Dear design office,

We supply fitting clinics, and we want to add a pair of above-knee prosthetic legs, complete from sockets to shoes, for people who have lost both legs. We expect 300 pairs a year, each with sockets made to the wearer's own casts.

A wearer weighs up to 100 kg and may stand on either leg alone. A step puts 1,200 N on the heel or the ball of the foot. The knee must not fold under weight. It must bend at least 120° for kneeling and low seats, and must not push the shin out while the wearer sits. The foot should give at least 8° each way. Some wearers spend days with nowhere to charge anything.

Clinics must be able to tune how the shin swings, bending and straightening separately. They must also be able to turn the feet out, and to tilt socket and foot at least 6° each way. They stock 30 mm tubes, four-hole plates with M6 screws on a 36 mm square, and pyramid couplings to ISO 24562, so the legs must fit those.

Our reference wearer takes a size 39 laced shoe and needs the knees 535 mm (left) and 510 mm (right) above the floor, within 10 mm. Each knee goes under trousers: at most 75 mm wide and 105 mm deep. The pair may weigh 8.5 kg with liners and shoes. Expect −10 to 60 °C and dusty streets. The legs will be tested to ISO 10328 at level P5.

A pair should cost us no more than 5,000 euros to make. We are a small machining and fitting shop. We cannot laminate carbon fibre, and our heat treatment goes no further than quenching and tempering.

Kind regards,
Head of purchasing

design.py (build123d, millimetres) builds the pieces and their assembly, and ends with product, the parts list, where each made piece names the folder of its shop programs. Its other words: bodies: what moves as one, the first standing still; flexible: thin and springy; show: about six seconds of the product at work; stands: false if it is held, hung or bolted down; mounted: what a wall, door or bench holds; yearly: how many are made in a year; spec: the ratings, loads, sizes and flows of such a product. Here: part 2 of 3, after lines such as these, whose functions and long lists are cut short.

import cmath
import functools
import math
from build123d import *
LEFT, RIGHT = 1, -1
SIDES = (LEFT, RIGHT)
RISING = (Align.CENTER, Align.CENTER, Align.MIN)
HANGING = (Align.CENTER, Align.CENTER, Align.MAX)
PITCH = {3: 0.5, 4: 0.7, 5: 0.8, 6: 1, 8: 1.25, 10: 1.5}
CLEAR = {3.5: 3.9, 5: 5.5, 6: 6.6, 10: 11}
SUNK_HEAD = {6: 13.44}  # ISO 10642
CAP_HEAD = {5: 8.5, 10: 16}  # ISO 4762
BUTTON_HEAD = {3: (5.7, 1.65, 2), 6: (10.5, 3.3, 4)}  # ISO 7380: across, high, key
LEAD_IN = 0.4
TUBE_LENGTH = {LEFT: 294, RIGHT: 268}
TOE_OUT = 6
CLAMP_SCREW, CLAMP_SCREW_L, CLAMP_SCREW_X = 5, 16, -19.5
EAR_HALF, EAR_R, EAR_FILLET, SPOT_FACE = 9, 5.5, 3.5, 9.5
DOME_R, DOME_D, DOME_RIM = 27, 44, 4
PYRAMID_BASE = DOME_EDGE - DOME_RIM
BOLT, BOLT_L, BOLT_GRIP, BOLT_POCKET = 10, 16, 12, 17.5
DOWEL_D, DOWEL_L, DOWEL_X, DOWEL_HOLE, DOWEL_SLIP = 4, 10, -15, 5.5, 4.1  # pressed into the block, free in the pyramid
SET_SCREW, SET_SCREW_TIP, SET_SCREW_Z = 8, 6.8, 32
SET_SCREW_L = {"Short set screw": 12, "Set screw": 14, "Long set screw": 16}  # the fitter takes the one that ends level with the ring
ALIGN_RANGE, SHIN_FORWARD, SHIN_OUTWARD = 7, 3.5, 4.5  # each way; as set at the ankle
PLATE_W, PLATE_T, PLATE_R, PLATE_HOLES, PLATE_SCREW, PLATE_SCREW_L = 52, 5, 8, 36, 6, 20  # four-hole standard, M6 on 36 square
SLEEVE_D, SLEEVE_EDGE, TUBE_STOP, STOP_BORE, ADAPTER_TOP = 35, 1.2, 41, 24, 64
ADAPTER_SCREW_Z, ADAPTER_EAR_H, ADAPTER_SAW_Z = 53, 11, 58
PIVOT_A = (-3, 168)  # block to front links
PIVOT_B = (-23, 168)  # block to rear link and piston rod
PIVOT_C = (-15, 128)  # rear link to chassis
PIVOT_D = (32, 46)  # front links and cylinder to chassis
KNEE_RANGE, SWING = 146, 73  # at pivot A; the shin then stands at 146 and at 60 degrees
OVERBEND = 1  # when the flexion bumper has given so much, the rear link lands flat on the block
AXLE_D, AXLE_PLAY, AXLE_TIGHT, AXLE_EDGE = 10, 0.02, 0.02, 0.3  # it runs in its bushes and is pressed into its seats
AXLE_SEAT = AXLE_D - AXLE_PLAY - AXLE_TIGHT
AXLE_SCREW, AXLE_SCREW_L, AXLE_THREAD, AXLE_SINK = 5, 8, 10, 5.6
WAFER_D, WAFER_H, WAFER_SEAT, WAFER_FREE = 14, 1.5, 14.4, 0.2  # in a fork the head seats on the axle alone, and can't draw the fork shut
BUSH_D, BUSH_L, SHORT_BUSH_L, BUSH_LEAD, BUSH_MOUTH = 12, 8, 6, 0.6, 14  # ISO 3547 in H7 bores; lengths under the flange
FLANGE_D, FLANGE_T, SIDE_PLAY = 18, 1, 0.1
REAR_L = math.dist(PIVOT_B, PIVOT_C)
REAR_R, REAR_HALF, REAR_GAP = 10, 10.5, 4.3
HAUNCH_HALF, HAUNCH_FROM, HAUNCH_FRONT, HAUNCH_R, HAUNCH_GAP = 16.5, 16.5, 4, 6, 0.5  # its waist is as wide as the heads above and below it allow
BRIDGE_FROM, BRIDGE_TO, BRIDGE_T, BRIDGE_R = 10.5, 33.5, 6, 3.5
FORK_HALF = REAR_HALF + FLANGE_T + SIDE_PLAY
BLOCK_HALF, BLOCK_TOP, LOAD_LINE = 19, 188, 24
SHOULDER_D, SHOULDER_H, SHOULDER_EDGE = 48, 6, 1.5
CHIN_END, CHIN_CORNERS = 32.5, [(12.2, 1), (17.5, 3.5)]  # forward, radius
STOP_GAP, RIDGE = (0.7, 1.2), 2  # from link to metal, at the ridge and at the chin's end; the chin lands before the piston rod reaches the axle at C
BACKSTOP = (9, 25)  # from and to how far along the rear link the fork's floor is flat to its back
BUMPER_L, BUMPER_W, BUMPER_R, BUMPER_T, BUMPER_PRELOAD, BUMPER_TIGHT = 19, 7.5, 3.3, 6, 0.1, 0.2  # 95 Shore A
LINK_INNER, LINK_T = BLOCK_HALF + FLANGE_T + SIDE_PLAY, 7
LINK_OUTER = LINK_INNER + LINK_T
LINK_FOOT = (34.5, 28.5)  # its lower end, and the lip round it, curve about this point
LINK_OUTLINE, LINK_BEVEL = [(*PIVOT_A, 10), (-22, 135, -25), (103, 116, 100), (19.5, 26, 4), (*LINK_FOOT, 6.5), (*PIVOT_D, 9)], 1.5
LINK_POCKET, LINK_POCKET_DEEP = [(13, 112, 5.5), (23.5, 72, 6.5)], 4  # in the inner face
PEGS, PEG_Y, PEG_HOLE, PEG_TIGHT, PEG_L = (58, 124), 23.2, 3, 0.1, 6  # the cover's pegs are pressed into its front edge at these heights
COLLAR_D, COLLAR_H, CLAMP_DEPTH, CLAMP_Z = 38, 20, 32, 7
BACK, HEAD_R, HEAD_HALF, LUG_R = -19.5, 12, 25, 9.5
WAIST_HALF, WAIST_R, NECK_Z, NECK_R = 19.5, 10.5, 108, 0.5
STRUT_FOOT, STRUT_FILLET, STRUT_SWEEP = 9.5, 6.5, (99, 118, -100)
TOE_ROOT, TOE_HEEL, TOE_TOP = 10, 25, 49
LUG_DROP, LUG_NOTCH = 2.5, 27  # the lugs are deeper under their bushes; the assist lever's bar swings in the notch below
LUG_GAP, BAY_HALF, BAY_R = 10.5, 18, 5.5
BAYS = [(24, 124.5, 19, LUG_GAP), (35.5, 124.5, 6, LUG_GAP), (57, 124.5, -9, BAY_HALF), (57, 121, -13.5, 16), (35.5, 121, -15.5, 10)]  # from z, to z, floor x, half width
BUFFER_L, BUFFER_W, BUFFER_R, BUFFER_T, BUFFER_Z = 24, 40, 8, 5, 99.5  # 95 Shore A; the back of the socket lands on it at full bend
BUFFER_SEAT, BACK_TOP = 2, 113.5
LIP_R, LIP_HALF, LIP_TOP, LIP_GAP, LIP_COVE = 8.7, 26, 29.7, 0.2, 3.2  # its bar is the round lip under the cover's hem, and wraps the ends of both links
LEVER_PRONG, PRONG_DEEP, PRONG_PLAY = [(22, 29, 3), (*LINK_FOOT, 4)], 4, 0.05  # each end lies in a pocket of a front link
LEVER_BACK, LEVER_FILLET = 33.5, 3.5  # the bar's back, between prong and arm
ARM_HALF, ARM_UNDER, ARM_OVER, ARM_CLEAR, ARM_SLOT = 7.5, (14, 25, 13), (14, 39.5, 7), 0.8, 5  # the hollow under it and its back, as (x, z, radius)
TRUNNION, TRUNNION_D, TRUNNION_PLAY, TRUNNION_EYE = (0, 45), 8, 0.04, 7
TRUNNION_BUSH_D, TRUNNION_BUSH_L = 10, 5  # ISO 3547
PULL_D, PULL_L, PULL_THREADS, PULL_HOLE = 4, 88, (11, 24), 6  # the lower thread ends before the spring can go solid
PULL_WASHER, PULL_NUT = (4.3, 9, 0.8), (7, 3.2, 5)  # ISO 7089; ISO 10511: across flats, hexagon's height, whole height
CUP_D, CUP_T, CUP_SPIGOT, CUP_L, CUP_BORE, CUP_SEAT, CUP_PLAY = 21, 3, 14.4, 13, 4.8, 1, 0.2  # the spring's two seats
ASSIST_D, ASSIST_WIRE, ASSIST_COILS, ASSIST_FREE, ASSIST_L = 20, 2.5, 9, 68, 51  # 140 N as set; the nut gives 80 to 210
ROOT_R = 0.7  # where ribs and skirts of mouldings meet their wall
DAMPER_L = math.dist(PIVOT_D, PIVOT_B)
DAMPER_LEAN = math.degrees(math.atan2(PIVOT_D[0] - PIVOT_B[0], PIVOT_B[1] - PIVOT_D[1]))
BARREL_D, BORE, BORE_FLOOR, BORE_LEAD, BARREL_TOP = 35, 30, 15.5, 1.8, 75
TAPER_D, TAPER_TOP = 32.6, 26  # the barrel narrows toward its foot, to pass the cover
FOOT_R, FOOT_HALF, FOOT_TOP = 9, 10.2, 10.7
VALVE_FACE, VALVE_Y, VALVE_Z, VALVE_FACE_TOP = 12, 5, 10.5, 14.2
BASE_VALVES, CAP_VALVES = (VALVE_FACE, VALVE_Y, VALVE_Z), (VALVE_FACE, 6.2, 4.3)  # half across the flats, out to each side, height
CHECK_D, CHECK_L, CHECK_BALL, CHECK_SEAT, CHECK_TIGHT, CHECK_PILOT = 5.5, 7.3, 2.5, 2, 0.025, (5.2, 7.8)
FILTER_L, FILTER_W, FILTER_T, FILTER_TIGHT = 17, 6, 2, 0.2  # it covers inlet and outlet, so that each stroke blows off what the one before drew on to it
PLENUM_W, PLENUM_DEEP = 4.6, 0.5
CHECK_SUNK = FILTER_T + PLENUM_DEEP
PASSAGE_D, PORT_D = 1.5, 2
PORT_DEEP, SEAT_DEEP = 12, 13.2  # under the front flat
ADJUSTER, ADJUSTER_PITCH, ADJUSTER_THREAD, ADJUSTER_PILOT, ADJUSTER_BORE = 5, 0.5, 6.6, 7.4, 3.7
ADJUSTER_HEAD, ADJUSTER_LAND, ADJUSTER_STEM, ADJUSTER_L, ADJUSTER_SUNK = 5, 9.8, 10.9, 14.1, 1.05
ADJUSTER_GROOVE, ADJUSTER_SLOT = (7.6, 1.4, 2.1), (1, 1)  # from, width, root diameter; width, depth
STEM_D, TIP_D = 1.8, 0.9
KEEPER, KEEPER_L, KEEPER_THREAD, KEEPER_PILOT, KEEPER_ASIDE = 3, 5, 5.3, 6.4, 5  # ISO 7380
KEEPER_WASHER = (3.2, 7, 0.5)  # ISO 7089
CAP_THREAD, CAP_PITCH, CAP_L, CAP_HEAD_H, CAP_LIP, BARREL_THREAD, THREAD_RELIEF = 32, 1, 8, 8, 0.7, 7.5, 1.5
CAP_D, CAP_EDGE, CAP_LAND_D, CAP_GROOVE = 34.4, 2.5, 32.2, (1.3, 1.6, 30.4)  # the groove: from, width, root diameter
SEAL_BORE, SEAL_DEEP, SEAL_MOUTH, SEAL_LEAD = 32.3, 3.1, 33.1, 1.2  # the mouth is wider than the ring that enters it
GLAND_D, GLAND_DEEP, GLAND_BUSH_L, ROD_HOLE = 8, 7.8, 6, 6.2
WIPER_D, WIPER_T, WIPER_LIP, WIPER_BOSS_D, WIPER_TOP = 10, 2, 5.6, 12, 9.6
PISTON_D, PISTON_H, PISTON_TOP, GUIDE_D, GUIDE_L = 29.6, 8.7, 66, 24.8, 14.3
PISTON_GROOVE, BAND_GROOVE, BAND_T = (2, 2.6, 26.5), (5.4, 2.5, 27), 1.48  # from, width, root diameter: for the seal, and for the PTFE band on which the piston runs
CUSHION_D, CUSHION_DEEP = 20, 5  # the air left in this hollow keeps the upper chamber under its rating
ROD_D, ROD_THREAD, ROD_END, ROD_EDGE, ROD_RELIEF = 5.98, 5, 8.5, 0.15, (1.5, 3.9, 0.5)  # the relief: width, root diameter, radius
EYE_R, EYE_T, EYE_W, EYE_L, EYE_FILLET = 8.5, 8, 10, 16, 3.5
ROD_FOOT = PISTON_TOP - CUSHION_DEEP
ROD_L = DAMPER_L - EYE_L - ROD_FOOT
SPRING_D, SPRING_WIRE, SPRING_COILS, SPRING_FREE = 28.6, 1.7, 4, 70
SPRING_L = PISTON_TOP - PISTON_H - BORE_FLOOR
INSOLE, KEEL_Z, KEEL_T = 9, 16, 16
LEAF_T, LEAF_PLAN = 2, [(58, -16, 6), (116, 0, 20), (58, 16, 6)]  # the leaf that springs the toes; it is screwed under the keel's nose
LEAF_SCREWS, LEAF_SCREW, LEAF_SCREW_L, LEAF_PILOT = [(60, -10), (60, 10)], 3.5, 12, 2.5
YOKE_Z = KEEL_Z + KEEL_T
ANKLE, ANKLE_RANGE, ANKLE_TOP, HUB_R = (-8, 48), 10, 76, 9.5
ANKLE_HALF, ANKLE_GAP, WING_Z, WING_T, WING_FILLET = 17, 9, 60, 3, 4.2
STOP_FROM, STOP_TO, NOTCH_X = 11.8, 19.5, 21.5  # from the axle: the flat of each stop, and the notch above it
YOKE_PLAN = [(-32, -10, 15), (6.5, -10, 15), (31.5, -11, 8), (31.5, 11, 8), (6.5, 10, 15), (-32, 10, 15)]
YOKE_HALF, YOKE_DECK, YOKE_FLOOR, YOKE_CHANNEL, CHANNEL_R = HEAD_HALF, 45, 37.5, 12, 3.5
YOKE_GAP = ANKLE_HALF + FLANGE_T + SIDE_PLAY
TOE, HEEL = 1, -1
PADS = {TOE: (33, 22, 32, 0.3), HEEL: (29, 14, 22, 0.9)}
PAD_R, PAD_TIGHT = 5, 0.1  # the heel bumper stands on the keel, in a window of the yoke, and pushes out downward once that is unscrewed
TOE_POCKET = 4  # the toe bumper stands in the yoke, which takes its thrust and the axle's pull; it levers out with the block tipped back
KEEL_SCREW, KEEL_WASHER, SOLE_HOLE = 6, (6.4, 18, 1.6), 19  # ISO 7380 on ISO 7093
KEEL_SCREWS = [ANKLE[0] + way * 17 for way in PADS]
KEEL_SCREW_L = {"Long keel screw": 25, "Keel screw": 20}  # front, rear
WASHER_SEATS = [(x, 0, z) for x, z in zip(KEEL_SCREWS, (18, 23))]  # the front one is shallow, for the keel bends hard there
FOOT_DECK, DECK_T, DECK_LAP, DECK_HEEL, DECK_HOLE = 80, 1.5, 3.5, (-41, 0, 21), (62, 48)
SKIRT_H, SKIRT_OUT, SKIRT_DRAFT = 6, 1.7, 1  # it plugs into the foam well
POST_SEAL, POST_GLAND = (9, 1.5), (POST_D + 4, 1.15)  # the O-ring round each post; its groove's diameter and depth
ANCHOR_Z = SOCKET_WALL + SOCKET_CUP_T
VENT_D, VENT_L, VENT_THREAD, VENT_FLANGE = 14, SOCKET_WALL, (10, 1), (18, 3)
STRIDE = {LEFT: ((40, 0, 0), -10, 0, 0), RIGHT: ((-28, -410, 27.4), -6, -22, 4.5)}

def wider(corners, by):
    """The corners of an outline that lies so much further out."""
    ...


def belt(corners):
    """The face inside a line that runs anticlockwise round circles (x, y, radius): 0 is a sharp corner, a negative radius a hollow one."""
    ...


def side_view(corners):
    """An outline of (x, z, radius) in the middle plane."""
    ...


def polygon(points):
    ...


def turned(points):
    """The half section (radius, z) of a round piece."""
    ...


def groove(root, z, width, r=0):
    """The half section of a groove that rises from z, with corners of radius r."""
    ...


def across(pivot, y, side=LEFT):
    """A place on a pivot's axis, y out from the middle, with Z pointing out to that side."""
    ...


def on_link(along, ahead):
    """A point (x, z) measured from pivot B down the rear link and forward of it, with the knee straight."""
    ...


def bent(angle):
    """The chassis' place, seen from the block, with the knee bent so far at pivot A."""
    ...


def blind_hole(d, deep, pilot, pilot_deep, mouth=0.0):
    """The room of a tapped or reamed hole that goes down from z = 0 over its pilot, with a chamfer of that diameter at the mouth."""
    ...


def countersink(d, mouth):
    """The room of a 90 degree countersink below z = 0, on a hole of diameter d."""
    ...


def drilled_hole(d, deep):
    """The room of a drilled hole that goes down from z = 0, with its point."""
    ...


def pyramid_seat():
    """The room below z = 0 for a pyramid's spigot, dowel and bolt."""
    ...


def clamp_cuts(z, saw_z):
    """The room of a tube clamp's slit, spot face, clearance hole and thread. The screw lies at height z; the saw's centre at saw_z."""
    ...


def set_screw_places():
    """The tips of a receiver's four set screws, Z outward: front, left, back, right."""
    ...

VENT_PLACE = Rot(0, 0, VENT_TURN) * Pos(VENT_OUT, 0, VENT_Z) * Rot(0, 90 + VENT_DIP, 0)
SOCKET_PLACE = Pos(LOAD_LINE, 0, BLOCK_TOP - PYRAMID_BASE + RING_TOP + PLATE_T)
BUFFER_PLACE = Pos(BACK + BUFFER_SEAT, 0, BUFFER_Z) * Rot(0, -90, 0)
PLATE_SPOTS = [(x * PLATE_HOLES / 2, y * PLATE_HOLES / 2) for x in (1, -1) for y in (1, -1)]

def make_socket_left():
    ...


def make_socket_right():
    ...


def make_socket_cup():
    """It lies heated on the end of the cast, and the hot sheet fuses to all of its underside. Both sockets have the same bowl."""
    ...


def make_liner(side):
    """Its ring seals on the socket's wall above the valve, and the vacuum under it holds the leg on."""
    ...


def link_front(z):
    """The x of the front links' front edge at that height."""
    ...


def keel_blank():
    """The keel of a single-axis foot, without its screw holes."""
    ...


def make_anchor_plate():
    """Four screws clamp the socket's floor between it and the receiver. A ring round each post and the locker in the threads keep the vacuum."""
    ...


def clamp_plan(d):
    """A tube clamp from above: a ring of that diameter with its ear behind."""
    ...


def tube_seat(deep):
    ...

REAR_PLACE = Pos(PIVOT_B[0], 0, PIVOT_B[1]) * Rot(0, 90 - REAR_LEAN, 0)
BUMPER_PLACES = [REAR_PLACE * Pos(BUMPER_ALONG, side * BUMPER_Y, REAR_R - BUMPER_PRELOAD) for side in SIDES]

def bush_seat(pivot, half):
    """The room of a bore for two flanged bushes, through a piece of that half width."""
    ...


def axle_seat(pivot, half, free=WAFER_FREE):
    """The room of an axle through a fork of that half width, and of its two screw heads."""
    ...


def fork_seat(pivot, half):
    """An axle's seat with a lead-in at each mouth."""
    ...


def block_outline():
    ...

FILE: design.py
def fork_floor():
    """The floor of the block's fork, from below upward: the rear link stands off the first part when straight, and lands on the last past full bend."""
    end = (bent(KNEE_RANGE + OVERBEND) * across(PIVOT_C, 0)).position
    x, z = (end.X - PIVOT_B[0]) / REAR_L, (end.Z - PIVOT_B[1]) / REAR_L
    land = [(PIVOT_B[0] + along * x + REAR_R * z, PIVOT_B[1] + along * z - REAR_R * x) for along in BACKSTOP]
    return [on_link(2 * CHIN_END - RIDGE, REAR_R + 2 * STOP_GAP[1] - STOP_GAP[0]), on_link(RIDGE, REAR_R + STOP_GAP[0]), *land]


def bumper_plan(less=0.0):
    with BuildSketch() as plan:
        RectangleRounded(BUMPER_L - less, BUMPER_W - less, BUMPER_R - less / 2)
    return plan.sketch


def make_upper_block():
    deck = BLOCK_TOP - SHOULDER_H
    with BuildPart() as block:
        extrude(side_view(block_outline()), BLOCK_HALF, both=True)
        with BuildSketch(Plane.XY.offset(deck)):
            add(belt([(-50, -BLOCK_HALF, 0), (LOAD_LINE, 0, BLOCK_HALF), (-50, BLOCK_HALF, 0)]))
        extrude(amount=-50, mode=Mode.INTERSECT)
        with Locations((LOAD_LINE, 0, deck)):
            Cylinder(SHOULDER_D / 2, SHOULDER_H, align=RISING)
        chamfer(block.edges().filter_by(GeomType.CIRCLE).sort_by(Axis.Z)[-1], SHOULDER_EDGE)
        floor = fork_floor()
        extrude(Plane.XZ * polygon([*floor, (-60, floor[-1][1]), (-60, floor[0][1])]), FORK_HALF, both=True, mode=Mode.SUBTRACT)
        add([Pos(LOAD_LINE, 0, BLOCK_TOP) * room for room in pyramid_seat()], mode=Mode.SUBTRACT)
        add([*bush_seat(PIVOT_A, BLOCK_HALF), *fork_seat(PIVOT_B, BLOCK_HALF)], mode=Mode.SUBTRACT)
        for at in BUMPER_PLACES:
            extrude(at * bumper_plan(BUMPER_TIGHT), BUMPER_T, mode=Mode.SUBTRACT)
    return block.part


def peg_holes(side):
    """Where the drill starts for the cover's pegs, just before a front link's edge."""
    return [Pos(link_front(z) + 1, side * PEG_Y, z) * Rot(0, 90, 0) for z in PEGS]


def make_front_link(side):
    with BuildPart() as link:
        extrude(Pos(0, side * (LINK_INNER + LINK_T / 2), 0) * side_view(LINK_OUTLINE), LINK_T / 2, both=True)
        chamfer(link.faces().sort_by(Axis.Y)[::side][-1].edges(), LINK_BEVEL)
        extrude(Pos(0, side * LINK_INNER, 0) * side_view(LINK_POCKET), LINK_POCKET_DEEP, both=True, mode=Mode.SUBTRACT)
        extrude(Pos(0, side * LINK_INNER, 0) * side_view(wider(LEVER_PRONG, PRONG_PLAY)), PRONG_DEEP, both=True, mode=Mode.SUBTRACT)
        inner = link.faces().sort_by(Axis.Y)[::side][0]
        chamfer(inner.inner_wires().sort_by(Axis.Z)[0].edges(), AXLE_EDGE)
        for pivot in (PIVOT_A, PIVOT_D):
            # the link is pressed on until the axle's end lies level with the seat of the screw's head
            add([*axle_seat(pivot, LINK_OUTER, 0), across(pivot, -LINK_INNER, -side) * countersink(AXLE_SEAT, AXLE_SEAT + 2 * AXLE_EDGE)], mode=Mode.SUBTRACT)
        add([at * drilled_hole(PEG_HOLE, PEG_L + 2) for at in peg_holes(side)], mode=Mode.SUBTRACT)
    return link.part


def make_front_link_left():
    return make_front_link(LEFT)


def make_front_link_right():
    return make_front_link(RIGHT)


def haunch_outline():
    """The rear link's wide waist, which fills the gap between the block's ear and the chassis' head."""
    with BuildSketch(Plane.XZ) as outline:
        add(belt([(HAUNCH_FROM + HAUNCH_R, HAUNCH_R - REAR_R, HAUNCH_R), (REAR_L - REAR_R + 1, -REAR_R, 0), (REAR_L - REAR_R + 1, HAUNCH_FRONT, 0), (HAUNCH_FROM + HAUNCH_R, HAUNCH_FRONT - HAUNCH_R, HAUNCH_R)]))
        with Locations((REAR_L, 0)):
            Circle(HEAD_R + HAUNCH_GAP, mode=Mode.SUBTRACT)
    return outline.sketch


def make_rear_link():
    """Along X from pivot B, with its front toward +Z: two cheeks and a bridge behind the piston rod."""
    with BuildPart() as link:
        extrude(side_view([(0, 0, REAR_R), (REAR_L, 0, REAR_R)]), REAR_HALF, both=True)
        extrude(haunch_outline(), HAUNCH_HALF, both=True)
        with BuildPart(mode=Mode.SUBTRACT):
            Box(3 * REAR_L, 2 * REAR_GAP, 2 * REAR_R)
            with Locations((BRIDGE_FROM, 0, -REAR_R)):
                Box(BRIDGE_TO - BRIDGE_FROM, 2 * REAR_GAP, BRIDGE_T, align=(Align.MIN, Align.CENTER, Align.MIN), mode=Mode.SUBTRACT)
        fillet([e for e in link.edges().filter_by(Axis.Z) if abs(abs(e.center().Y) - REAR_GAP) < 0.01], BRIDGE_R)
        add([*bush_seat((0, 0), REAR_HALF), *bush_seat((REAR_L, 0), REAR_HALF)], mode=Mode.SUBTRACT)
    return link.part


def chassis_outline():
    return [(COLLAR_D / 2, 0, 0), (COLLAR_D / 2, COLLAR_H, 0), (TOE_HEEL, COLLAR_H, 0), (TOE_HEEL + STRUT_FILLET, LUG_NOTCH, -STRUT_FILLET),
            (PIVOT_D[0], PIVOT_D[1] - LUG_DROP, LUG_R), (*PIVOT_D, LUG_R), (STRUT_FOOT + STRUT_FILLET, TOE_TOP + STRUT_FILLET, -STRUT_FILLET),
            STRUT_SWEEP, (*PIVOT_C, HEAD_R), (BACK - HEAD_R, NECK_Z, -HEAD_R), (BACK, COLLAR_H, 0), (BACK, 0, 0)]


def column_section(z):
    """The chassis across its height: wide and square under the heads, round at the back where it meets the clamp."""
    part = (z - COLLAR_H) / (NECK_Z - COLLAR_H)
    half, r = WAIST_HALF + (HEAD_HALF - WAIST_HALF) * part, WAIST_R + (NECK_R - WAIST_R) * part
    return half, r


def make_chassis():
    with BuildPart() as chassis:
        for z in (COLLAR_H, NECK_Z):
            half, r = column_section(z)
            with BuildSketch(Plane.XY.offset(z)):
                add(belt([(BACK + r, r - half, r), (TOE_ROOT, -half, 0), (TOE_ROOT, half, 0), (BACK + r, half - r, r)]))
        loft(ruled=True)
        with Locations((0, 0, NECK_Z)):
            Box(80, 2 * HEAD_HALF, 40, align=RISING)
        with Locations((0, 0, COLLAR_H)):
            Box(50, 2 * BLOCK_HALF, 40, align=(Align.MIN, Align.CENTER, Align.MIN))
        extrude(side_view(chassis_outline()), HEAD_HALF + 1, both=True, mode=Mode.INTERSECT)
        with BuildPart() as collar:
            extrude(clamp_plan(COLLAR_D), COLLAR_H)
            extrude(side_view(collar_outline()), COLLAR_D, both=True, mode=Mode.INTERSECT)
        for floor, outline in chassis_bays():
            extrude(Plane.YZ.offset(floor) * belt(outline), 80, dir=(1, 0, 0), mode=Mode.SUBTRACT)
        add([Rot(180, 0, 0) * tube_seat(CLAMP_DEPTH), *clamp_cuts(CLAMP_Z, CLAMP_Z)], mode=Mode.SUBTRACT)
        add([*bush_seat(PIVOT_D, BLOCK_HALF), *fork_seat(PIVOT_C, HEAD_HALF)], mode=Mode.SUBTRACT)
        extrude(BUFFER_PLACE * buffer_plan(), BUFFER_T, mode=Mode.SUBTRACT)
        Cylinder((CUP_D + CUP_PLAY) / 2, CLAMP_DEPTH + CUP_SEAT, align=RISING, mode=Mode.SUBTRACT)
        Cylinder(PULL_HOLE / 2, TRUNNION[1], align=RISING, mode=Mode.SUBTRACT)
    return chassis.part


def buffer_plan():
    with BuildSketch() as plan:
        RectangleRounded(BUFFER_L, BUFFER_W, BUFFER_R)
    return plan.sketch


def make_flexion_bumper():
    with BuildPart() as bumper:
        extrude(buffer_plan(), BUFFER_T)
    return bumper.part


def collar_outline():
    """The clamp from the side: its ear runs out into the back of the column."""
    return [(CLAMP_SCREW_X - EAR_R / 2, 0, 0), (COLLAR_D, 0, 0), (COLLAR_D, COLLAR_H, 0), (BACK, COLLAR_H, 0), (BACK - STRUT_FILLET, COLLAR_H - 0.5, -STRUT_FILLET), (CLAMP_SCREW_X + 0.1, CLAMP_Z, EAR_R)]


def chassis_bays():
    """The room for the cylinder, as the floor's x and the outline (y, z, radius) of each step, seen from the front."""
    def u(z, top, half):
        return [(BAY_R - half, z + BAY_R, BAY_R), (half - BAY_R, z + BAY_R, BAY_R), (half - BAY_R, top - BAY_R, BAY_R), (BAY_R - half, top - BAY_R, BAY_R)]
    fork = [(BAY_R - FORK_HALF, BACK_TOP + BAY_R, BAY_R), (FORK_HALF - BAY_R, BACK_TOP + BAY_R, BAY_R), (FORK_HALF, 150, 0), (-FORK_HALF, 150, 0)]
    return [*((floor, u(z, top, half)) for z, top, floor, half in BAYS), (-30, fork)]


def make_axle(half):
    """Hardened stainless, tempered at 200 C, below its brittle range, and ground; with its two screw heads it is level with a piece of that half width."""
    end, r = half - WAFER_H, (AXLE_D - AXLE_PLAY) / 2
    with BuildPart() as axle:
        Cylinder(r, 2 * end)
        chamfer(axle.edges().filter_by(GeomType.CIRCLE), AXLE_EDGE)
        pilot = AXLE_SCREW - PITCH[AXLE_SCREW]
        add([Rot(turn, 0, 0) * Pos(0, 0, end) * blind_hole(AXLE_SCREW, AXLE_THREAD, pilot, end, AXLE_SINK) for turn in (0, 180)], mode=Mode.SUBTRACT)
    return axle.part


def make_long_axle():
    return make_axle(LINK_OUTER)


def make_fork_axle():
    return make_axle(HEAD_HALF)


def make_short_axle():
    return make_axle(BLOCK_HALF)


def make_extension_bumper():
    with BuildPart() as bumper:
        extrude(bumper_plan(), BUMPER_T)
    return bumper.part


# ---------------------------------------------------------------- extension assist
BAR_HALF = LINK_INNER - 2 * SIDE_PLAY
PRONG_END = BAR_HALF + PRONG_DEEP
ASSIST_TOP = CLAMP_DEPTH + CUP_SEAT - CUP_T


def bar_outline():
    """The lever's bar: its back, the round lip, and the lip's top just under the cover's hem."""
    x, z = LINK_FOOT
    return [LEVER_PRONG[0], (LEVER_BACK - LIP_COVE, z - LEVER_PRONG[1][2] - LIP_COVE, -LIP_COVE), (LEVER_BACK, z - LIP_R, 0), (x, z, LIP_R), (x + LIP_R, LIP_TOP, 0), LEVER_PRONG[1]]


def arm_outline():
    """From the trunnion's eye to the bar, and back under the cylinder's foot; the hollow over the chassis' step is cut from it."""
    x, z, r = ARM_UNDER
    return [(*TRUNNION, TRUNNION_EYE), (x, z + r, 0), *LEVER_PRONG, (LINK_FOOT[0] + LIP_R, LIP_TOP, 0), (*PIVOT_D, -FOOT_R - ARM_CLEAR), ARM_OVER]


def lever_gaps():
    """From above: the rooms for the chassis' two lugs, then the slot for the pull rod."""
    def open_behind(front, y0, y1, r):
        return belt([(-2 * TRUNNION_EYE, y0, 0), (front - r, y0 + r, r), (front - r, y1 - r, r), (-2 * TRUNNION_EYE, y1, 0)])
    return [*(open_behind(LEVER_BACK, *sorted((side * ARM_HALF, side * BAR_HALF)), LEVER_FILLET) for side in SIDES),
            open_behind(TRUNNION_EYE + 1, -ARM_SLOT / 2, ARM_SLOT / 2, ARM_SLOT / 2 - 0.1)]


def make_assist_lever():
    with BuildPart() as lever:
        extrude(side_view(bar_outline()), LIP_HALF, both=True)
        for side in SIDES:
            extrude(Pos(0, side * BAR_HALF, 0) * side_view(wider(LINK_OUTLINE, LIP_GAP)), 2 * LINK_T, dir=(0, side, 0), mode=Mode.SUBTRACT)
        extrude(side_view(LEVER_PRONG), PRONG_END, both=True)
        extrude(side_view(arm_outline()), ARM_HALF, both=True)
        with Locations(across(ARM_UNDER, 0)):
            Cylinder(ARM_UNDER[2], 2 * BAR_HALF, mode=Mode.SUBTRACT)
        for gap in lever_gaps():
            extrude(gap, 2 * TRUNNION[1], dir=(0, 0, 1), mode=Mode.SUBTRACT)
        with Locations(across(TRUNNION, 0)):
            Cylinder(TRUNNION_BUSH_D / 2, 2 * ARM_HALF, mode=Mode.SUBTRACT)
        add([across(TRUNNION, ARM_HALF, side) * countersink(TRUNNION_BUSH_D, TRUNNION_BUSH_D + 2 * AXLE_EDGE) for side in SIDES], mode=Mode.SUBTRACT)
    return lever.part


def make_trunnion():
    """It rocks in the lever's bushes; the pull rod is screwed through it, along X, and keeps it in."""
    with BuildPart() as trunnion:
        Cylinder((TRUNNION_D - TRUNNION_PLAY) / 2, 2 * ARM_HALF)
        chamfer(trunnion.edges().filter_by(GeomType.CIRCLE), AXLE_EDGE)
        Cylinder(PULL_D / 2, 2 * TRUNNION_D, rotation=(0, 90, 0), mode=Mode.SUBTRACT)
    return trunnion.part


def make_pull_rod():
    """Its upper end, at z = 0, is set in the trunnion with thread locker."""
    with BuildPart() as rod:
        Cylinder(PULL_D / 2, PULL_L, align=HANGING)
        chamfer(rod.edges().filter_by(GeomType.CIRCLE), LEAD_IN)
    return rod.part


def cup_profile():
    """From the spigot's tip to the flange's back; the spring stands on z = 0."""
    r, tip = CUP_SPIGOT / 2, CUP_L - CUP_T
    return [(r - 1, tip), (r, tip - 2), (r, 0), (CUP_D / 2, 0), (CUP_D / 2, -CUP_T)]


def make_spring_seat():
    with BuildPart() as seat:
        revolve(turned([(CUP_BORE / 2, CUP_L - CUP_T), *cup_profile(), (CUP_BORE / 2, -CUP_T)]), Axis.Z)
    return seat.part


def make_assist_spring():
    return ring(ASSIST_D - 2 * ASSIST_WIRE, ASSIST_D, ASSIST_L)


# ---------------------------------------------------------------- swing cylinder
def filter_plan(wide):
    """The outline of a filter, or of a room under it, from the check valve's axis across the outlet."""
    span = FILTER_L - FILTER_W
    return belt([(0, 0, wide / 2), (0, span, wide / 2)])


def valve_places(valves):
    """Of a pair of valves, with Z forward: the mouth of the needle's bore, that of the keeper's thread beside it, and the mouth of the filter's seat in the back, over the check valve."""
    face, y, z = valves
    return [Pos(x, aside, z) * Rot(0, 90, 0) for x, aside in ((face, y), (face, y - KEEPER_ASIDE), (-face, -y))]


def valve_cuts(valves, chamber):
    """The room of needle, keeper, filter and check valve, of their passages, and of the two ports to the chamber, which begins at that height."""
    (face, y, z), (needle, keeper, check) = valves, valve_places(valves)
    bores = [(needle * Rot(180, 0, 0), ADJUSTER_BORE, SEAT_DEEP), (needle * Rot(180, 0, 0), PASSAGE_D, 2 * face),
             (check, CHECK_D - CHECK_TIGHT, CHECK_SUNK + CHECK_L), (check * Pos(0, 0, CHECK_SUNK), *CHECK_PILOT),
             *((Pos(face - PORT_DEEP, side * y, min(z, chamber)), PORT_D, abs(chamber - z)) for side in SIDES)]
    return [needle * blind_hole(ADJUSTER, ADJUSTER_THREAD, ADJUSTER - ADJUSTER_PITCH, ADJUSTER_PILOT), keeper * blind_hole(KEEPER, KEEPER_THREAD, KEEPER - PITCH[KEEPER], KEEPER_PILOT),
            check * Rot(180, 0, 0) * drilled_hole(PASSAGE_D, 2 * face - PORT_DEEP + 1), *(at * Solid.make_cylinder(d / 2, deep) for at, d, deep in bores),
            *(check * Solid.extrude(filter_plan(wide), (0, 0, deep)) for wide, deep in ((FILTER_W - FILTER_TIGHT, FILTER_T), (PLENUM_W, CHECK_SUNK)))]


def barrel_mouth():
    """The lead-in and the plain bore above the thread, in which the cap's seal lies."""
    return [(SEAL_MOUTH / 2, BARREL_TOP), (SEAL_BORE / 2, BARREL_TOP - SEAL_LEAD), (SEAL_BORE / 2, BARREL_TOP - SEAL_DEEP)]


def barrel_foot():
    """The outside, from below up to the barrel."""
    return [(TAPER_D / 2, -FOOT_R), (TAPER_D / 2, VALVE_FACE_TOP), (BARREL_D / 2, TAPER_TOP)]


def make_cylinder():
    r, relief = BARREL_D / 2, BARREL_TOP - BARREL_THREAD - THREAD_RELIEF
    with BuildPart() as barrel:
        revolve(turned([(0, -FOOT_R), *barrel_foot(), (r, BARREL_TOP), *barrel_mouth(), (CAP_THREAD / 2, BARREL_TOP - SEAL_DEEP), (CAP_THREAD / 2, relief),
                        (CAP_THREAD / 2 - CAP_PITCH / 2, relief), (BORE / 2, relief - BORE_LEAD), (BORE / 2, BORE_FLOOR), (0, BORE_FLOOR)]), Axis.Z)
        extrude(side_view(cylinder_outline()), r + 1, both=True, mode=Mode.INTERSECT)
        with Locations(*((0, side * (FOOT_HALF + r / 2), FOOT_TOP) for side in SIDES)):
            Box(BARREL_D, r, BARREL_D, align=HANGING, mode=Mode.SUBTRACT)
        with Locations(across((0, 0), 0)):
            Cylinder(BUSH_D / 2, BARREL_D, mode=Mode.SUBTRACT)
        add(valve_cuts(BASE_VALVES, BORE_FLOOR), mode=Mode.SUBTRACT)
    return barrel.part


def cylinder_outline():
    """The eye and the two valve faces under the barrel, from the side."""
    r, corner = BARREL_D / 2 + 1, VALVE_Z - CHECK_D + 1
    return [(0, 0, FOOT_R), (VALVE_FACE, corner, 0), (VALVE_FACE, VALVE_FACE_TOP, 0), (r, VALVE_FACE_TOP, 0), (r, BARREL_TOP, 0), (-r, BARREL_TOP, 0),
            (-r, VALVE_FACE_TOP, 0), (-VALVE_FACE, VALVE_FACE_TOP, 0), (-VALVE_FACE, corner, 0)]

def cap_profile():
    """From the inner end up to the top, with the head's underside at z = 0."""
    thread, (start, width, root) = CAP_THREAD / 2, CAP_GROOVE
    return [(thread - 0.7, -CAP_L), (thread, 0.7 - CAP_L), (thread, -start - width), (root / 2, -start - width), (root / 2, -start), (CAP_LAND_D / 2, -start), (CAP_LAND_D / 2, 0),
            (CAP_D / 2, 0), (CAP_D / 2, CAP_HEAD_H - CAP_EDGE), (CAP_D / 2 - CAP_EDGE, CAP_HEAD_H)]


def wiper_seat():
    """From its mouth in the cap's boss down to its floor."""
    return [(WIPER_D / 2 + AXLE_EDGE, WIPER_TOP), (WIPER_D / 2, WIPER_TOP - AXLE_EDGE), (WIPER_D / 2, WIPER_TOP - WIPER_T)]


def make_cylinder_cap():
    """Its flats take a 24 mm spanner, before the keeper goes on. It is tightened into its barrel and marked before they are milled, so that the needle faces forward; thread locker keeps it there."""
    with BuildPart() as cap:
        revolve(turned([*cap_profile(), (WIPER_BOSS_D / 2, CAP_HEAD_H), (WIPER_BOSS_D / 2, WIPER_TOP), *wiper_seat(), (ROD_HOLE / 2, WIPER_TOP - WIPER_T),
                        (ROD_HOLE / 2, GLAND_DEEP - CAP_L), (GLAND_D / 2, GLAND_DEEP - CAP_L), (GLAND_D / 2, LEAD_IN - CAP_L), (GLAND_D / 2 + LEAD_IN, -CAP_L)]), Axis.Z)
        with Locations(*((way * (CAP_VALVES[0] + CAP_D / 2), 0, CAP_LIP) for way in (1, -1))):
            Box(CAP_D, CAP_D, CAP_HEAD_H, align=RISING, mode=Mode.SUBTRACT)
        add(valve_cuts(CAP_VALVES, -CAP_L), mode=Mode.SUBTRACT)
    return cap.part


def piston_profile():
    """From the tip of the spring guide up to the top, which lies at z = 0."""
    r, guide, tip = PISTON_D / 2, GUIDE_D / 2, -PISTON_H - GUIDE_L
    return [(guide - 1, tip), (guide, tip + 1), (guide, -PISTON_H), (r, -PISTON_H), (r, -LEAD_IN), (r - LEAD_IN, 0)]


def make_piston():
    with BuildPart() as piston:
        revolve(turned([(0, piston_profile()[0][1]), *piston_profile(), (CUSHION_D / 2, 0), (CUSHION_D / 2, -CUSHION_DEEP), (0, -CUSHION_DEEP)]), Axis.Z)
        for start, width, root in (PISTON_GROOVE, BAND_GROOVE):
            revolve(groove(root, -start - width, width), Axis.Z, mode=Mode.SUBTRACT)
        add(Pos(0, 0, -CUSHION_DEEP) * blind_hole(ROD_THREAD, ROD_END + 1.5, ROD_THREAD - PITCH[ROD_THREAD], ROD_END + 4), mode=Mode.SUBTRACT)
    return piston.part


def rod_end():
    """One threaded end of the rod without its relief, from the tip to the shank; the shoulder lies at z = 0."""
    r = ROD_THREAD / 2
    return [(r - 0.5, ROD_END), (r, ROD_END - 0.5), (r, 0), (ROD_D / 2 - ROD_EDGE, 0), (ROD_D / 2, -ROD_EDGE)]


def make_piston_rod():
    """Both ends are set with thread locker."""
    half, (width, root, corner) = [(r, z + ROD_L / 2) for r, z in rod_end()], ROD_RELIEF
    with BuildPart() as rod:
        revolve(turned([(0, half[0][1]), *half, *((r, -z) for r, z in half[::-1]), (0, -half[0][1])]), Axis.Z)
        for z in (ROD_L / 2, -ROD_L / 2 - width):
            revolve(groove(root, z, width, corner), Axis.Z, mode=Mode.SUBTRACT)
    return rod.part


def make_rod_eye():
    with BuildPart() as eye:
        with BuildSketch(Plane.XZ) as outline:
            Circle(EYE_R)
            Rectangle(EYE_W, EYE_L, align=(Align.CENTER, Align.MAX))
            fillet([v for v in outline.vertices() if -EYE_L + 1 < v.Y < -1], EYE_FILLET)
            Circle(BUSH_D / 2, mode=Mode.SUBTRACT)
        extrude(amount=EYE_T / 2, both=True)
        Cylinder(ROD_THREAD / 2, EYE_L, align=HANGING, mode=Mode.SUBTRACT)
    return eye.part


def needle_profile():
    """From the tip up to the slotted head, which lies at z = 0."""
    land = ADJUSTER_BORE / 2 - 0.05
    return [(TIP_D / 2, -ADJUSTER_L), (STEM_D / 2, -ADJUSTER_STEM), (STEM_D / 2, -ADJUSTER_LAND), (land, -ADJUSTER_LAND), (land, -ADJUSTER_HEAD),
            (ADJUSTER / 2 - 0.3, -ADJUSTER_HEAD), (ADJUSTER / 2, 0.3 - ADJUSTER_HEAD), (ADJUSTER / 2, -0.3), (ADJUSTER / 2 - 0.3, 0)]


def make_valve_needle():
    start, width, root = ADJUSTER_GROOVE
    with BuildPart() as needle:
        revolve(turned([(0, -ADJUSTER_L), *needle_profile(), (0, 0)]), Axis.Z)
        revolve(turned([(root / 2, -start), (root / 2, -start - width), (ADJUSTER, -start - width), (ADJUSTER, -start)]), Axis.Z, mode=Mode.SUBTRACT)
        Box(2 * ADJUSTER, *ADJUSTER_SLOT, align=HANGING, mode=Mode.SUBTRACT)
    return needle.part


def make_extension_spring():
    return ring(SPRING_D - 2 * SPRING_WIRE, SPRING_D, SPRING_L)


# ---------------------------------------------------------------- ankle and keel
def ankle_outline():
    """Toward toe and heel alike: a stop that lands flat on the yoke's deck at the end of the range, a notch, and the wing over the bumper."""
    (x, z), turn, halves = ANKLE, math.radians(ANKLE_RANGE), []
    for way, (arm, long, _, _) in PADS.items():
        tipped = lambda out, down: (x + way * (out * math.cos(turn) + down * math.sin(turn)), z + out * math.sin(turn) - down * math.cos(turn))
        tip = x + way * (arm + long / 2)
        halves.append([(*tipped(STOP_FROM, z - YOKE_DECK + WING_FILLET), -WING_FILLET), (*tipped(STOP_TO, z - YOKE_DECK), 0), (x + way * NOTCH_X, WING_Z - WING_FILLET, -WING_FILLET),
                       (tip, WING_Z, 0), (tip, WING_Z + WING_T, 0), (way * DOME_D / 2, ANKLE_TOP, 0)])
    return [(x, z, HUB_R), *halves[0], *halves[1][::-1]]


def make_ankle_block():
    with BuildPart() as block:
        extrude(side_view(ankle_outline()), ANKLE_HALF, both=True)
        with Locations((ANKLE[0], 0, WING_Z)):
            Box(3 * NOTCH_X, 2 * ANKLE_GAP, WING_Z, align=HANGING, mode=Mode.SUBTRACT)
        add([*(Pos(0, 0, ANKLE_TOP) * room for room in pyramid_seat()), *bush_seat(ANKLE, ANKLE_HALF)], mode=Mode.SUBTRACT)
    return block.part


def yoke_outline():
    x, foot = ANKLE[0], HUB_R + WING_FILLET + 0.5
    return [(x - 50, YOKE_Z, 0), (x + 50, YOKE_Z, 0), (x + 50, YOKE_DECK, 0), (x + foot, YOKE_DECK + WING_FILLET, -WING_FILLET), (*ANKLE, HUB_R),
            (x - foot, YOKE_DECK + WING_FILLET, -WING_FILLET), (x - 50, YOKE_DECK, 0)]


def pad_place(way):
    """Where a foot bumper stands: the toe's in its pocket, the heel's on the keel."""
    return Pos(ANKLE[0] + way * PADS[way][0], 0, YOKE_DECK - TOE_POCKET if way == TOE else YOKE_Z)


def pad_plan(way, less=0.0):
    _, long, wide, _ = PADS[way]
    with BuildSketch() as plan:
        RectangleRounded(long - less, wide - less, PAD_R - less / 2)
    return plan.sketch


def pad_height(way):
    return WING_Z - pad_place(way).position.Z + PADS[way][-1]


def channel_plan():
    """The room between the yoke's ears for the block's hubs."""
    with BuildSketch() as plan:
        with Locations((ANKLE[0], 0)):
            RectangleRounded(2 * YOKE_CHANNEL, 2 * YOKE_GAP, CHANNEL_R)
    return plan.sketch


def make_ankle_yoke():
    with BuildPart() as yoke:
        extrude(Pos(0, 0, YOKE_Z) * belt(YOKE_PLAN), ANKLE_TOP, dir=(0, 0, 1))
        extrude(side_view(yoke_outline()), 2 * YOKE_HALF, both=True, mode=Mode.INTERSECT)
        with Locations((0, 0, YOKE_DECK)):
            Box(100, 2 * YOKE_GAP, ANKLE_TOP, align=RISING, mode=Mode.SUBTRACT)
        extrude(Pos(0, 0, YOKE_FLOOR) * channel_plan(), ANKLE_TOP, mode=Mode.SUBTRACT)
        for way in PADS:
            extrude(pad_place(way) * pad_plan(way, PAD_TIGHT), YOKE_DECK - YOKE_Z, mode=Mode.SUBTRACT)
        with Locations(*((x, 0, YOKE_Z) for x in KEEL_SCREWS)):
            Cylinder(KEEL_SCREW / 2, YOKE_DECK - YOKE_Z, align=RISING, mode=Mode.SUBTRACT)
        add(fork_seat(ANKLE, YOKE_HALF), mode=Mode.SUBTRACT)
    return yoke.part


def make_foot_bumper(way):
    with BuildPart() as bumper:
        extrude(pad_plan(way), pad_height(way))
    return bumper.part


def make_toe_bumper():
    return make_foot_bumper(TOE)


def make_heel_bumper():
    return make_foot_bumper(HEEL)


def make_keel():
    with BuildPart() as keel:
        add(keel_blank())
        with Locations(*WASHER_SEATS):
            Cylinder(SOLE_HOLE / 2, KEEL_T, align=HANGING, mode=Mode.SUBTRACT)
            Cylinder(CLEAR[KEEL_SCREW] / 2, KEEL_T, align=RISING, mode=Mode.SUBTRACT)
        add([Pos(x, y, KEEL_Z) * Rot(180, 0, 0) * drilled_hole(LEAF_PILOT, LEAF_SCREW_L - LEAF_T + 0.5) for x, y in LEAF_SCREWS], mode=Mode.SUBTRACT)
    return keel.part


def make_toe_leaf():
    """Its underside, with the screws' heads, lies on z = 0."""
    with BuildPart() as leaf:
        with BuildSketch():
            add(belt(LEAF_PLAN))
            with Locations(*LEAF_SCREWS):
                Circle(CLEAR[LEAF_SCREW] / 2, mode=Mode.SUBTRACT)
        extrude(amount=LEAF_T)
        add([Pos(x, y, 0) * Rot(180, 0, 0) * countersink(CLEAR[LEAF_SCREW], 2 * LEAF_SCREW) for x, y in LEAF_SCREWS], mode=Mode.SUBTRACT)
    return leaf.part


def make_foot_cap():
    """It pulls off, so that the ankle can be lifted out and its bumpers changed."""
    with BuildPart() as cap:
        with BuildSketch():
            add(belt([DECK_HEEL, *wider(YOKE_PLAN, DECK_LAP)]))
            SlotOverall(*DECK_HOLE, mode=Mode.SUBTRACT)
        extrude(amount=DECK_T)
        with BuildSketch():
            add(belt(wider(YOKE_PLAN, SKIRT_OUT)))
        extrude(amount=-SKIRT_H, taper=SKIRT_DRAFT)
        with BuildSketch(Plane.XY.offset(-SKIRT_H)):
            add(belt(wider(YOKE_PLAN, SKIRT_OUT - DECK_T)))
        extrude(amount=SKIRT_H, taper=SKIRT_DRAFT, mode=Mode.SUBTRACT)
        chamfer(cap.faces().sort_by(Axis.Z)[0].outer_wire().edges(), 1.5 * LEAD_IN)
        fillet(cap.faces().filter_by_position(Axis.Z, -SKIRT_H, -ROOT_R).edges().group_by(Axis.Z)[-1], ROOT_R)
    return cap.part


# ---------------------------------------------------------------- bought parts
def ring(bore, d, high):
    with BuildPart() as part:
        Cylinder(d / 2, high, align=RISING)
        Cylinder(bore / 2, high, align=RISING, mode=Mode.SUBTRACT)
    return part.part


def make_screw(profile, top, key):
    """A turned screw with a hexagon socket of that size in its top."""
    with BuildPart() as screw:
        revolve(turned(profile), Axis.Z)
        with BuildSketch(Plane.XY.offset(top)):
            RegularPolygon(key / 2, 6, major_radius=False)
        extrude(amount=-0.65 * key, mode=Mode.SUBTRACT)
    return screw.part


def make_cap_screw(d, length):
    r, head = d / 2, CAP_HEAD[d] / 2
    return make_screw([(0, -length), (r - 0.6, -length), (r, 0.6 - length), (r, 0), (head, 0), (head, 0.9 * d), (head - 0.08 * d, d), (0, d)], d, 0.8 * d)


def make_sunk_screw(d, length):
    r, head = d / 2, SUNK_HEAD[d] / 2
    return make_screw([(0, -length), (r - 0.5, -length), (r, 0.5 - length), (r, r - head), (head, 0), (0, 0)], 0, d - 2)


def make_set_screw(length):
    r, tip = SET_SCREW / 2, SET_SCREW_TIP / 2
    return make_screw([(0, -length), (tip, -length), (r, r - tip - length), (r, 0), (0, 0)], 0, r)


def make_button_screw(d, length):
    r, (head, high, key) = d / 2, BUTTON_HEAD[d]
    return make_screw([(0, -length), (0.8 * r, -length), (r, 0.2 * r - length), (r, 0), (head / 2, 0), (head / 2, 0.15 * high), (0.42 * head, 0.55 * high), (0.23 * head, high), (0, high)], high, key)


def make_wood_screw():
    r = LEAF_SCREW / 2
    return make_screw([(0, -LEAF_SCREW_L), (0.15, -LEAF_SCREW_L), (r, 2.4 * r - LEAF_SCREW_L), (r, -r), (2 * r, 0), (0, 0)], 0, 2)


def make_dowel():
    with BuildPart() as pin:
        Cylinder(DOWEL_D / 2, DOWEL_L, align=RISING)
        chamfer(pin.edges().filter_by(GeomType.CIRCLE), 0.4)
    return pin.part


def make_o_ring(bore, cord_d):
    with BuildPart() as seal:
        Torus((bore + cord_d) / 2, cord_d / 2)
    return seal.part


def make_axle_screw():
    r, head = AXLE_SCREW / 2, WAFER_D / 2
    return make_screw([(0, -AXLE_SCREW_L), (r - 0.5, -AXLE_SCREW_L), (r, 0.5 - AXLE_SCREW_L), (r, 0), (head, 0), (head, WAFER_H - 0.4), (head - 0.4, WAFER_H), (0, WAFER_H)], WAFER_H, 3)


def make_flanged_bush(long):
    """The flange's underside lies on z = 0."""
    with BuildPart() as bush:
        Cylinder(BUSH_D / 2, long, align=HANGING)
        chamfer(bush.edges().filter_by(GeomType.CIRCLE).sort_by(Axis.Z)[0], BUSH_LEAD, BUSH_LEAD * math.tan(math.radians(20)), reference=bush.faces().filter_by(GeomType.CYLINDER)[0])
        Cylinder(FLANGE_D / 2, FLANGE_T, align=RISING)
        Cylinder(AXLE_D / 2, 3 * long, mode=Mode.SUBTRACT)
        fillet(bush.edges().filter_by(GeomType.CIRCLE).group_by(Axis.Z)[-1].sort_by(SortBy.RADIUS)[0], 0.9 * FLANGE_T)  # the bend
        with Locations((0, -FLANGE_D / 2, 0)):
            Box(0.1 + 0.008 * BUSH_D, FLANGE_D, 3 * long, mode=Mode.SUBTRACT)  # the joint
    return bush.part


def make_piston_band():
    _, width, root = BAND_GROOVE
    with BuildPart() as band:
        add(ring(root, root + 2 * BAND_T, width - 0.1))
        with Locations((0, -root / 2, 0)):
            Box(1, root, 3 * width, mode=Mode.SUBTRACT)  # the joint
    return band.part


def make_wrapped_bush(bore, d, long):
    with BuildPart() as bush:
        Cylinder(d / 2, long, align=RISING)
        chamfer(bush.edges().filter_by(GeomType.CIRCLE), BUSH_LEAD, BUSH_LEAD * math.tan(math.radians(20)), reference=bush.faces().filter_by(GeomType.CYLINDER)[0])
        Cylinder(bore / 2, 3 * long, mode=Mode.SUBTRACT)
        chamfer(bush.edges().filter_by(GeomType.CIRCLE).filter_by(lambda e: abs(e.radius - bore / 2) < 0.01), 0.1 * (d - bore))
        with Locations((0, -d / 2, 0)):
            Box(0.1 + 0.008 * d, d, 3 * long, mode=Mode.SUBTRACT)  # the joint
    return bush.part


def make_lock_nut():
    flats, hexagon, high = PULL_NUT
    with BuildPart() as nut:
        with BuildSketch():
            RegularPolygon(flats / 2, 6, major_radius=False)
        extrude(amount=hexagon)
        Cylinder(flats / 2 - 0.2, high, align=RISING)
        chamfer(nut.edges().sort_by(Axis.Z)[-1], 0.5)
        Cylinder(PULL_D / 2, high, align=RISING, mode=Mode.SUBTRACT)
    return nut.part


def make_air_filter():
    with BuildPart() as plate:
        extrude(filter_plan(FILTER_W), FILTER_T)
    return plate.part


def make_rod_wiper():
    """Its lip points outward, up the rod."""
    r, heel, lip = WIPER_D / 2, GLAND_D / 2, WIPER_LIP / 2
    with BuildPart() as wiper:
        revolve(turned([(heel, 0), (r, 0), (r, WIPER_T), (heel, WIPER_T), (heel, WIPER_T / 2), (lip + 0.4, WIPER_T), (lip, WIPER_T - 0.4)]), Axis.Z)
    return wiper.part


def make_check_valve():
    """Air passes from z = 0 upward; the ball lies on its seat, under a pierced lid."""
    r, room = CHECK_D / 2, CHECK_BALL / 2 + 0.5
    with BuildPart() as valve:
        revolve(turned([(PASSAGE_D / 2, 0), (r, 0), (r, CHECK_L), (PASSAGE_D / 2, CHECK_L), (PASSAGE_D / 2, CHECK_L - 1.5), (room, CHECK_L - 1.5), (room, CHECK_SEAT), (PASSAGE_D / 2, CHECK_SEAT)]), Axis.Z)
        with Locations((0, 0, CHECK_L - 1.5)):
            Box(2 * room - 0.2, 0.8, 0.8, mode=Mode.SUBTRACT)
    return valve.part


def make_check_ball():
    with BuildPart() as ball:
        with Locations((0, 0, CHECK_SEAT + math.sqrt(CHECK_BALL**2 - PASSAGE_D**2) / 2)):
            Sphere(CHECK_BALL / 2)
    return ball.part


def make_valve_seat():
    """It is spin-welded into the socket; the flange lies on z = 0."""
    r, bore, (rim, thick) = VENT_D / 2, VENT_THREAD[0] / 2, VENT_FLANGE
    with BuildPart() as seat:
        revolve(turned([(bore, -VENT_L), (r, -VENT_L), (r, 0), (rim / 2, 0), (rim / 2, thick), (bore, thick)]), Axis.Z)
    return seat.part


def make_suction_valve():
    """A one-way valve with a release button, which unscrews by hand; its head lies on z = 0."""
    r, rim, long = VENT_THREAD[0] / 2, VENT_FLANGE[0] / 2 - 1, VENT_L + VENT_FLANGE[1]
    with BuildPart() as valve:
        revolve(turned([(0, -long), (r, -long), (r, 0), (rim, 0), (rim, 3), (rim - 1, 4), (r / 2, 4), (r / 2, 6), (0, 6)]), Axis.Z)
        with Locations((0.7 * r, 0, 0)):
            Cylinder(0.75, 3 * long, mode=Mode.SUBTRACT)
    return valve.part


# ---------------------------------------------------------------- where everything sits
HAND = {LEFT: "left", RIGHT: "right"}
FLIP = Rot(180, 0, 0)
VALVES = ("flexion valve", "extension valve")


@functools.cache
def frames(side):
    spot, heading, pitch, roll = STRIDE[side]
    foot = Pos(*spot) * Rot(0, 0, heading - 90) * Rot(roll, 0, 0) * Rot(0, pitch, 0) * Rot(0, 0, side * TOE_OUT)
    ankle_dome = foot * Pos(0, 0, ANKLE_TOP - PYRAMID_BASE)
    shin = ankle_dome * Rot(-side * SHIN_OUTWARD, SHIN_FORWARD, 0)
    knee = shin * Pos(0, 0, TUBE_STOP + TUBE_LENGTH[side] - CLAMP_DEPTH) * Rot(0, 0, -side * TOE_OUT)
    knee_dome = knee * Pos(LOAD_LINE, 0, BLOCK_TOP - PYRAMID_BASE)
    return dict(foot=foot, ankle_dome=ankle_dome, shin=shin, knee=knee, knee_dome=knee_dome, socket=knee * SOCKET_PLACE, vent=knee * SOCKET_PLACE * VENT_PLACE,
                damper=knee * Pos(PIVOT_D[0], 0, PIVOT_D[1]) * Rot(0, -DAMPER_LEAN, 0), rear=knee * REAR_PLACE)


@functools.cache
def set_screws(side):
    """One leg's eight set screws, the knee's first, each driven in until its tip meets the pyramid: its joint, its piece, the place of its tip, and how far that lies outside its middle place."""
    f, screws = frames(side), []
    for joint, receiver, dome in (("knee", f["knee_dome"], f["knee_dome"]), ("ankle", f["shin"], f["ankle_dome"])):
        for way, at in zip(("front", "left", "back", "right"), set_screw_places()):
            screw, flank = Plane(receiver * at), Plane(dome * at)
            askew = screw.z_dir.cross(flank.z_dir).length
            back = (SET_SCREW_TIP / 2 * askew - (screw.origin - flank.origin).dot(flank.z_dir)) / screw.z_dir.dot(flank.z_dir)
            piece = min(SET_SCREW_L, key=lambda name: abs(SET_SCREW_L[name] + back - SET_SCREW_L["Set screw"]))
            screws.append((f"{joint} screw {way}", piece, receiver * at * Pos(0, 0, back), back))
    return screws


def valve_mouths(side):
    """The places of needle, keeper and filter: those for bending in the cylinder's foot, then those for straightening in its cap."""
    damper = frames(side)["damper"]
    return [[damper * Pos(0, 0, z) * at for at in valve_places(valves)] for z, valves in ((0, BASE_VALVES), (BARREL_TOP, CAP_VALVES))]


@functools.cache
def layout(side):
    """For each piece of one leg, the body and the place of each of its copies. Of a pair on one pivot the left one comes first."""
    f, hand = frames(side), HAND[side]
    foot, knee, damper, socket = f["foot"], f["knee"], f["damper"], f["socket"]
    pair = lambda owner, frame, pivot, y: [(owner, frame * across(pivot, y, s)) for s in SIDES]
    domes = [("block", f["knee_dome"]), ("ankle block", f["ankle_dome"])]
    cap, piston = damper * Pos(0, 0, BARREL_TOP), damper * Pos(0, 0, PISTON_TOP)
    middle = lambda groove: Pos(0, 0, -groove[0] - groove[1] / 2)
    needles, keepers, filters = zip(*valve_mouths(side))
    checks = [at * Pos(0, 0, CHECK_SUNK) for at in filters]
    assist = knee * Pos(0, 0, ASSIST_TOP - ASSIST_L)
    needles = [at * Pos(0, 0, -ADJUSTER_SUNK) for at in needles]
    return {
        f"Socket {hand}": [("socket", socket)],
        f"Liner {hand}": [("socket", socket)],
        "Socket cup": [("socket", socket)],
        "Anchor plate": [("socket", socket)],
        "Post seal": [("socket", socket * Pos(x, y, ANCHOR_Z + POST_GLAND[1] / 2)) for x, y in PLATE_SPOTS],
        "Valve seat": [("socket", f["vent"])],
        "Suction valve": [("socket", f["vent"] * Pos(0, 0, VENT_FLANGE[1]))],
        "Socket receiver": [("socket", f["knee_dome"])],
        "Plate screw, thread lock": [("socket", socket * Pos(x, y, -PLATE_T) * FLIP) for x, y in PLATE_SPOTS],
        **{f"{name}, thread lock": [(joint, tip * Pos(0, 0, length)) for joint, piece, tip, _ in set_screws(side) if piece == name] for name, length in SET_SCREW_L.items()},
        "Pyramid": domes,
        "Pyramid bolt, thread lock": [(owner, dome * Pos(0, 0, PYRAMID_BASE - BOLT_GRIP) * FLIP) for owner, dome in domes],
        "Dowel": [(owner, dome * Pos(DOWEL_X, 0, PYRAMID_BASE - DOWEL_L / 2)) for owner, dome in domes],
        "Upper block": [("block", knee)],
        "Extension bumper": [("block", knee * at) for at in BUMPER_PLACES],
        "Front link left": [("front links", knee)],
        "Front link right": [("front links", knee)],
        "Knee cover": [("front links", knee)],
        "Rear link": [("rear link", f["rear"])],
        "Chassis": [("chassis", knee)],
        "Flexion bumper": [("chassis", knee * BUFFER_PLACE)],
        "Assist lever": [("front links", knee)],
        "Trunnion bush": pair("front links", knee, TRUNNION, ARM_HALF - TRUNNION_BUSH_L),
        "Trunnion": [("pull rod", knee * across(TRUNNION, 0) * Rot(0, 0, 90))],
        "Pull rod": [("pull rod", knee * Pos(0, 0, TRUNNION[1] + TRUNNION_D / 2))],
        "Spring seat": [("chassis", knee * Pos(0, 0, ASSIST_TOP) * FLIP), ("pull rod", assist)],
        "Assist spring": [("chassis", assist)],
        "Assist washer": [("pull rod", assist * Pos(0, 0, -CUP_T) * FLIP)],
        "Assist nut": [("pull rod", assist * Pos(0, 0, -CUP_T - PULL_WASHER[2]) * FLIP)],
        "Long axle": [("front links", knee * across(pivot, 0)) for pivot in (PIVOT_A, PIVOT_D)],
        "Fork axle": [("chassis", knee * across(PIVOT_C, 0)), ("foot", foot * across(ANKLE, 0))],
        "Short axle": [("block", knee * across(PIVOT_B, 0))],
        "Axle screw, thread lock": [*pair("front links", knee, PIVOT_A, LINK_OUTER - WAFER_H), *pair("block", knee, PIVOT_B, BLOCK_HALF - WAFER_H), *pair("chassis", knee, PIVOT_C, HEAD_HALF - WAFER_H),
                                    *pair("front links", knee, PIVOT_D, LINK_OUTER - WAFER_H), *pair("foot", foot, ANKLE, YOKE_HALF - WAFER_H)],
        "Flanged bush": [*pair("block", knee, PIVOT_A, BLOCK_HALF), *pair("chassis", knee, PIVOT_D, BLOCK_HALF), *pair("ankle block", foot, ANKLE, ANKLE_HALF)],
        "Short flanged bush": [*pair("rear link", knee, PIVOT_B, REAR_HALF), *pair("rear link", knee, PIVOT_C, REAR_HALF)],
        "Bush": [*pair("cylinder", knee, PIVOT_D, FOOT_HALF - BUSH_L), ("piston", knee * across(PIVOT_B, -BUSH_L / 2))],
        "Clamp screw, thread lock": [("chassis", knee * across((CLAMP_SCREW_X, CLAMP_Z), EAR_HALF)), ("tube", f["shin"] * across((CLAMP_SCREW_X, ADAPTER_SCREW_Z), EAR_HALF))],
        "Cylinder": [("cylinder", damper)],
        "Cylinder cap": [("cylinder", cap)],
        "Cap seal": [("cylinder", cap * middle(CAP_GROOVE))],
        "Rod bush": [("cylinder", cap * Pos(0, 0, -CAP_L))],
        "Rod seal": [("cylinder", cap * Pos(0, 0, (GLAND_DEEP + GLAND_BUSH_L) / 2 - CAP_L))],
        "Rod wiper": [("cylinder", cap * Pos(0, 0, WIPER_TOP - WIPER_T))],
        "Air filter": [("cylinder", at) for at in filters],
        "Valve needle": list(zip(VALVES, needles)),
        "Needle seal": [(valve, at * middle(ADJUSTER_GROOVE)) for valve, at in zip(VALVES, needles)],
        "Keeper washer": [("cylinder", at) for at in keepers],
        "Keeper screw, thread lock": [("cylinder", at * Pos(0, 0, KEEPER_WASHER[2])) for at in keepers],
        "Check valve": [("cylinder", at) for at in checks],
        "Check ball": [("cylinder", at) for at in checks],
        "Extension spring": [("cylinder", damper * Pos(0, 0, BORE_FLOOR))],
        "Piston": [("piston", piston)],
        "Piston seal": [("piston", piston * middle(PISTON_GROOVE))],
        "Piston band": [("piston", piston * Pos(0, 0, -BAND_GROOVE[0] - BAND_GROOVE[1]))],
        "Piston rod": [("piston", damper * Pos(0, 0, ROD_FOOT + ROD_L / 2))],
        "Rod eye": [("piston", damper * Pos(0, 0, DAMPER_L))],
        f"Tube {hand}": [("tube", f["shin"] * Pos(0, 0, TUBE_STOP))],
        "Ankle adapter": [("tube", f["shin"])],
        "Ankle block": [("ankle block", foot)],
        "Ankle yoke": [("foot", foot)],
        "Toe bumper": [("foot", foot * pad_place(TOE))],
        "Heel bumper": [("foot", foot * pad_place(HEEL))],
        "Keel": [("foot", foot)],
        "Keel washer": [("foot", foot * Pos(*seat) * FLIP) for seat in WASHER_SEATS],
        **{f"{name}, thread lock": [("foot", foot * Pos(x, y, z - KEEL_WASHER[2]) * FLIP)] for name, (x, y, z) in zip(KEEL_SCREW_L, WASHER_SEATS)},
        "Toe leaf": [("foot", foot * Pos(0, 0, KEEL_Z - LEAF_T))],
        "Leaf screw": [("foot", foot * Pos(x, y, KEEL_Z - LEAF_T) * FLIP) for x, y in LEAF_SCREWS],
        "Heel cushion": [("foot", foot)],
        f"Foot shell {hand}": [("foot", foot)],
        "Foot cap": [("foot", foot * Pos(0, 0, FOOT_DECK))],
        f"Sneaker {hand}": [("foot", foot)],
    }


def fitted(name, piece):
    """All copies of a piece, those of the left leg first."""
    return [at * piece for side in SIDES for _, at in layout(side).get(name, [])]


if __name__ == "__main__":
    assembly = Compound(children=[
        *fitted("Socket left", make_socket_left()),  # Socket left
        *fitted("Socket right", make_socket_right()),  # Socket right
        *fitted("Liner left", make_liner(LEFT)),  # Liner left
        *fitted("Liner right", make_liner(RIGHT)),  # Liner right
        *fitted("Socket cup", make_socket_cup()),  # Socket cup
        *fitted("Anchor plate", make_anchor_plate()),  # Anchor plate
        *fitted("Post seal", make_o_ring(*POST_SEAL)),  # Post seal
        *fitted("Valve seat", make_valve_seat()),  # Valve seat
        *fitted("Suction valve", make_suction_valve()),  # Suction valve
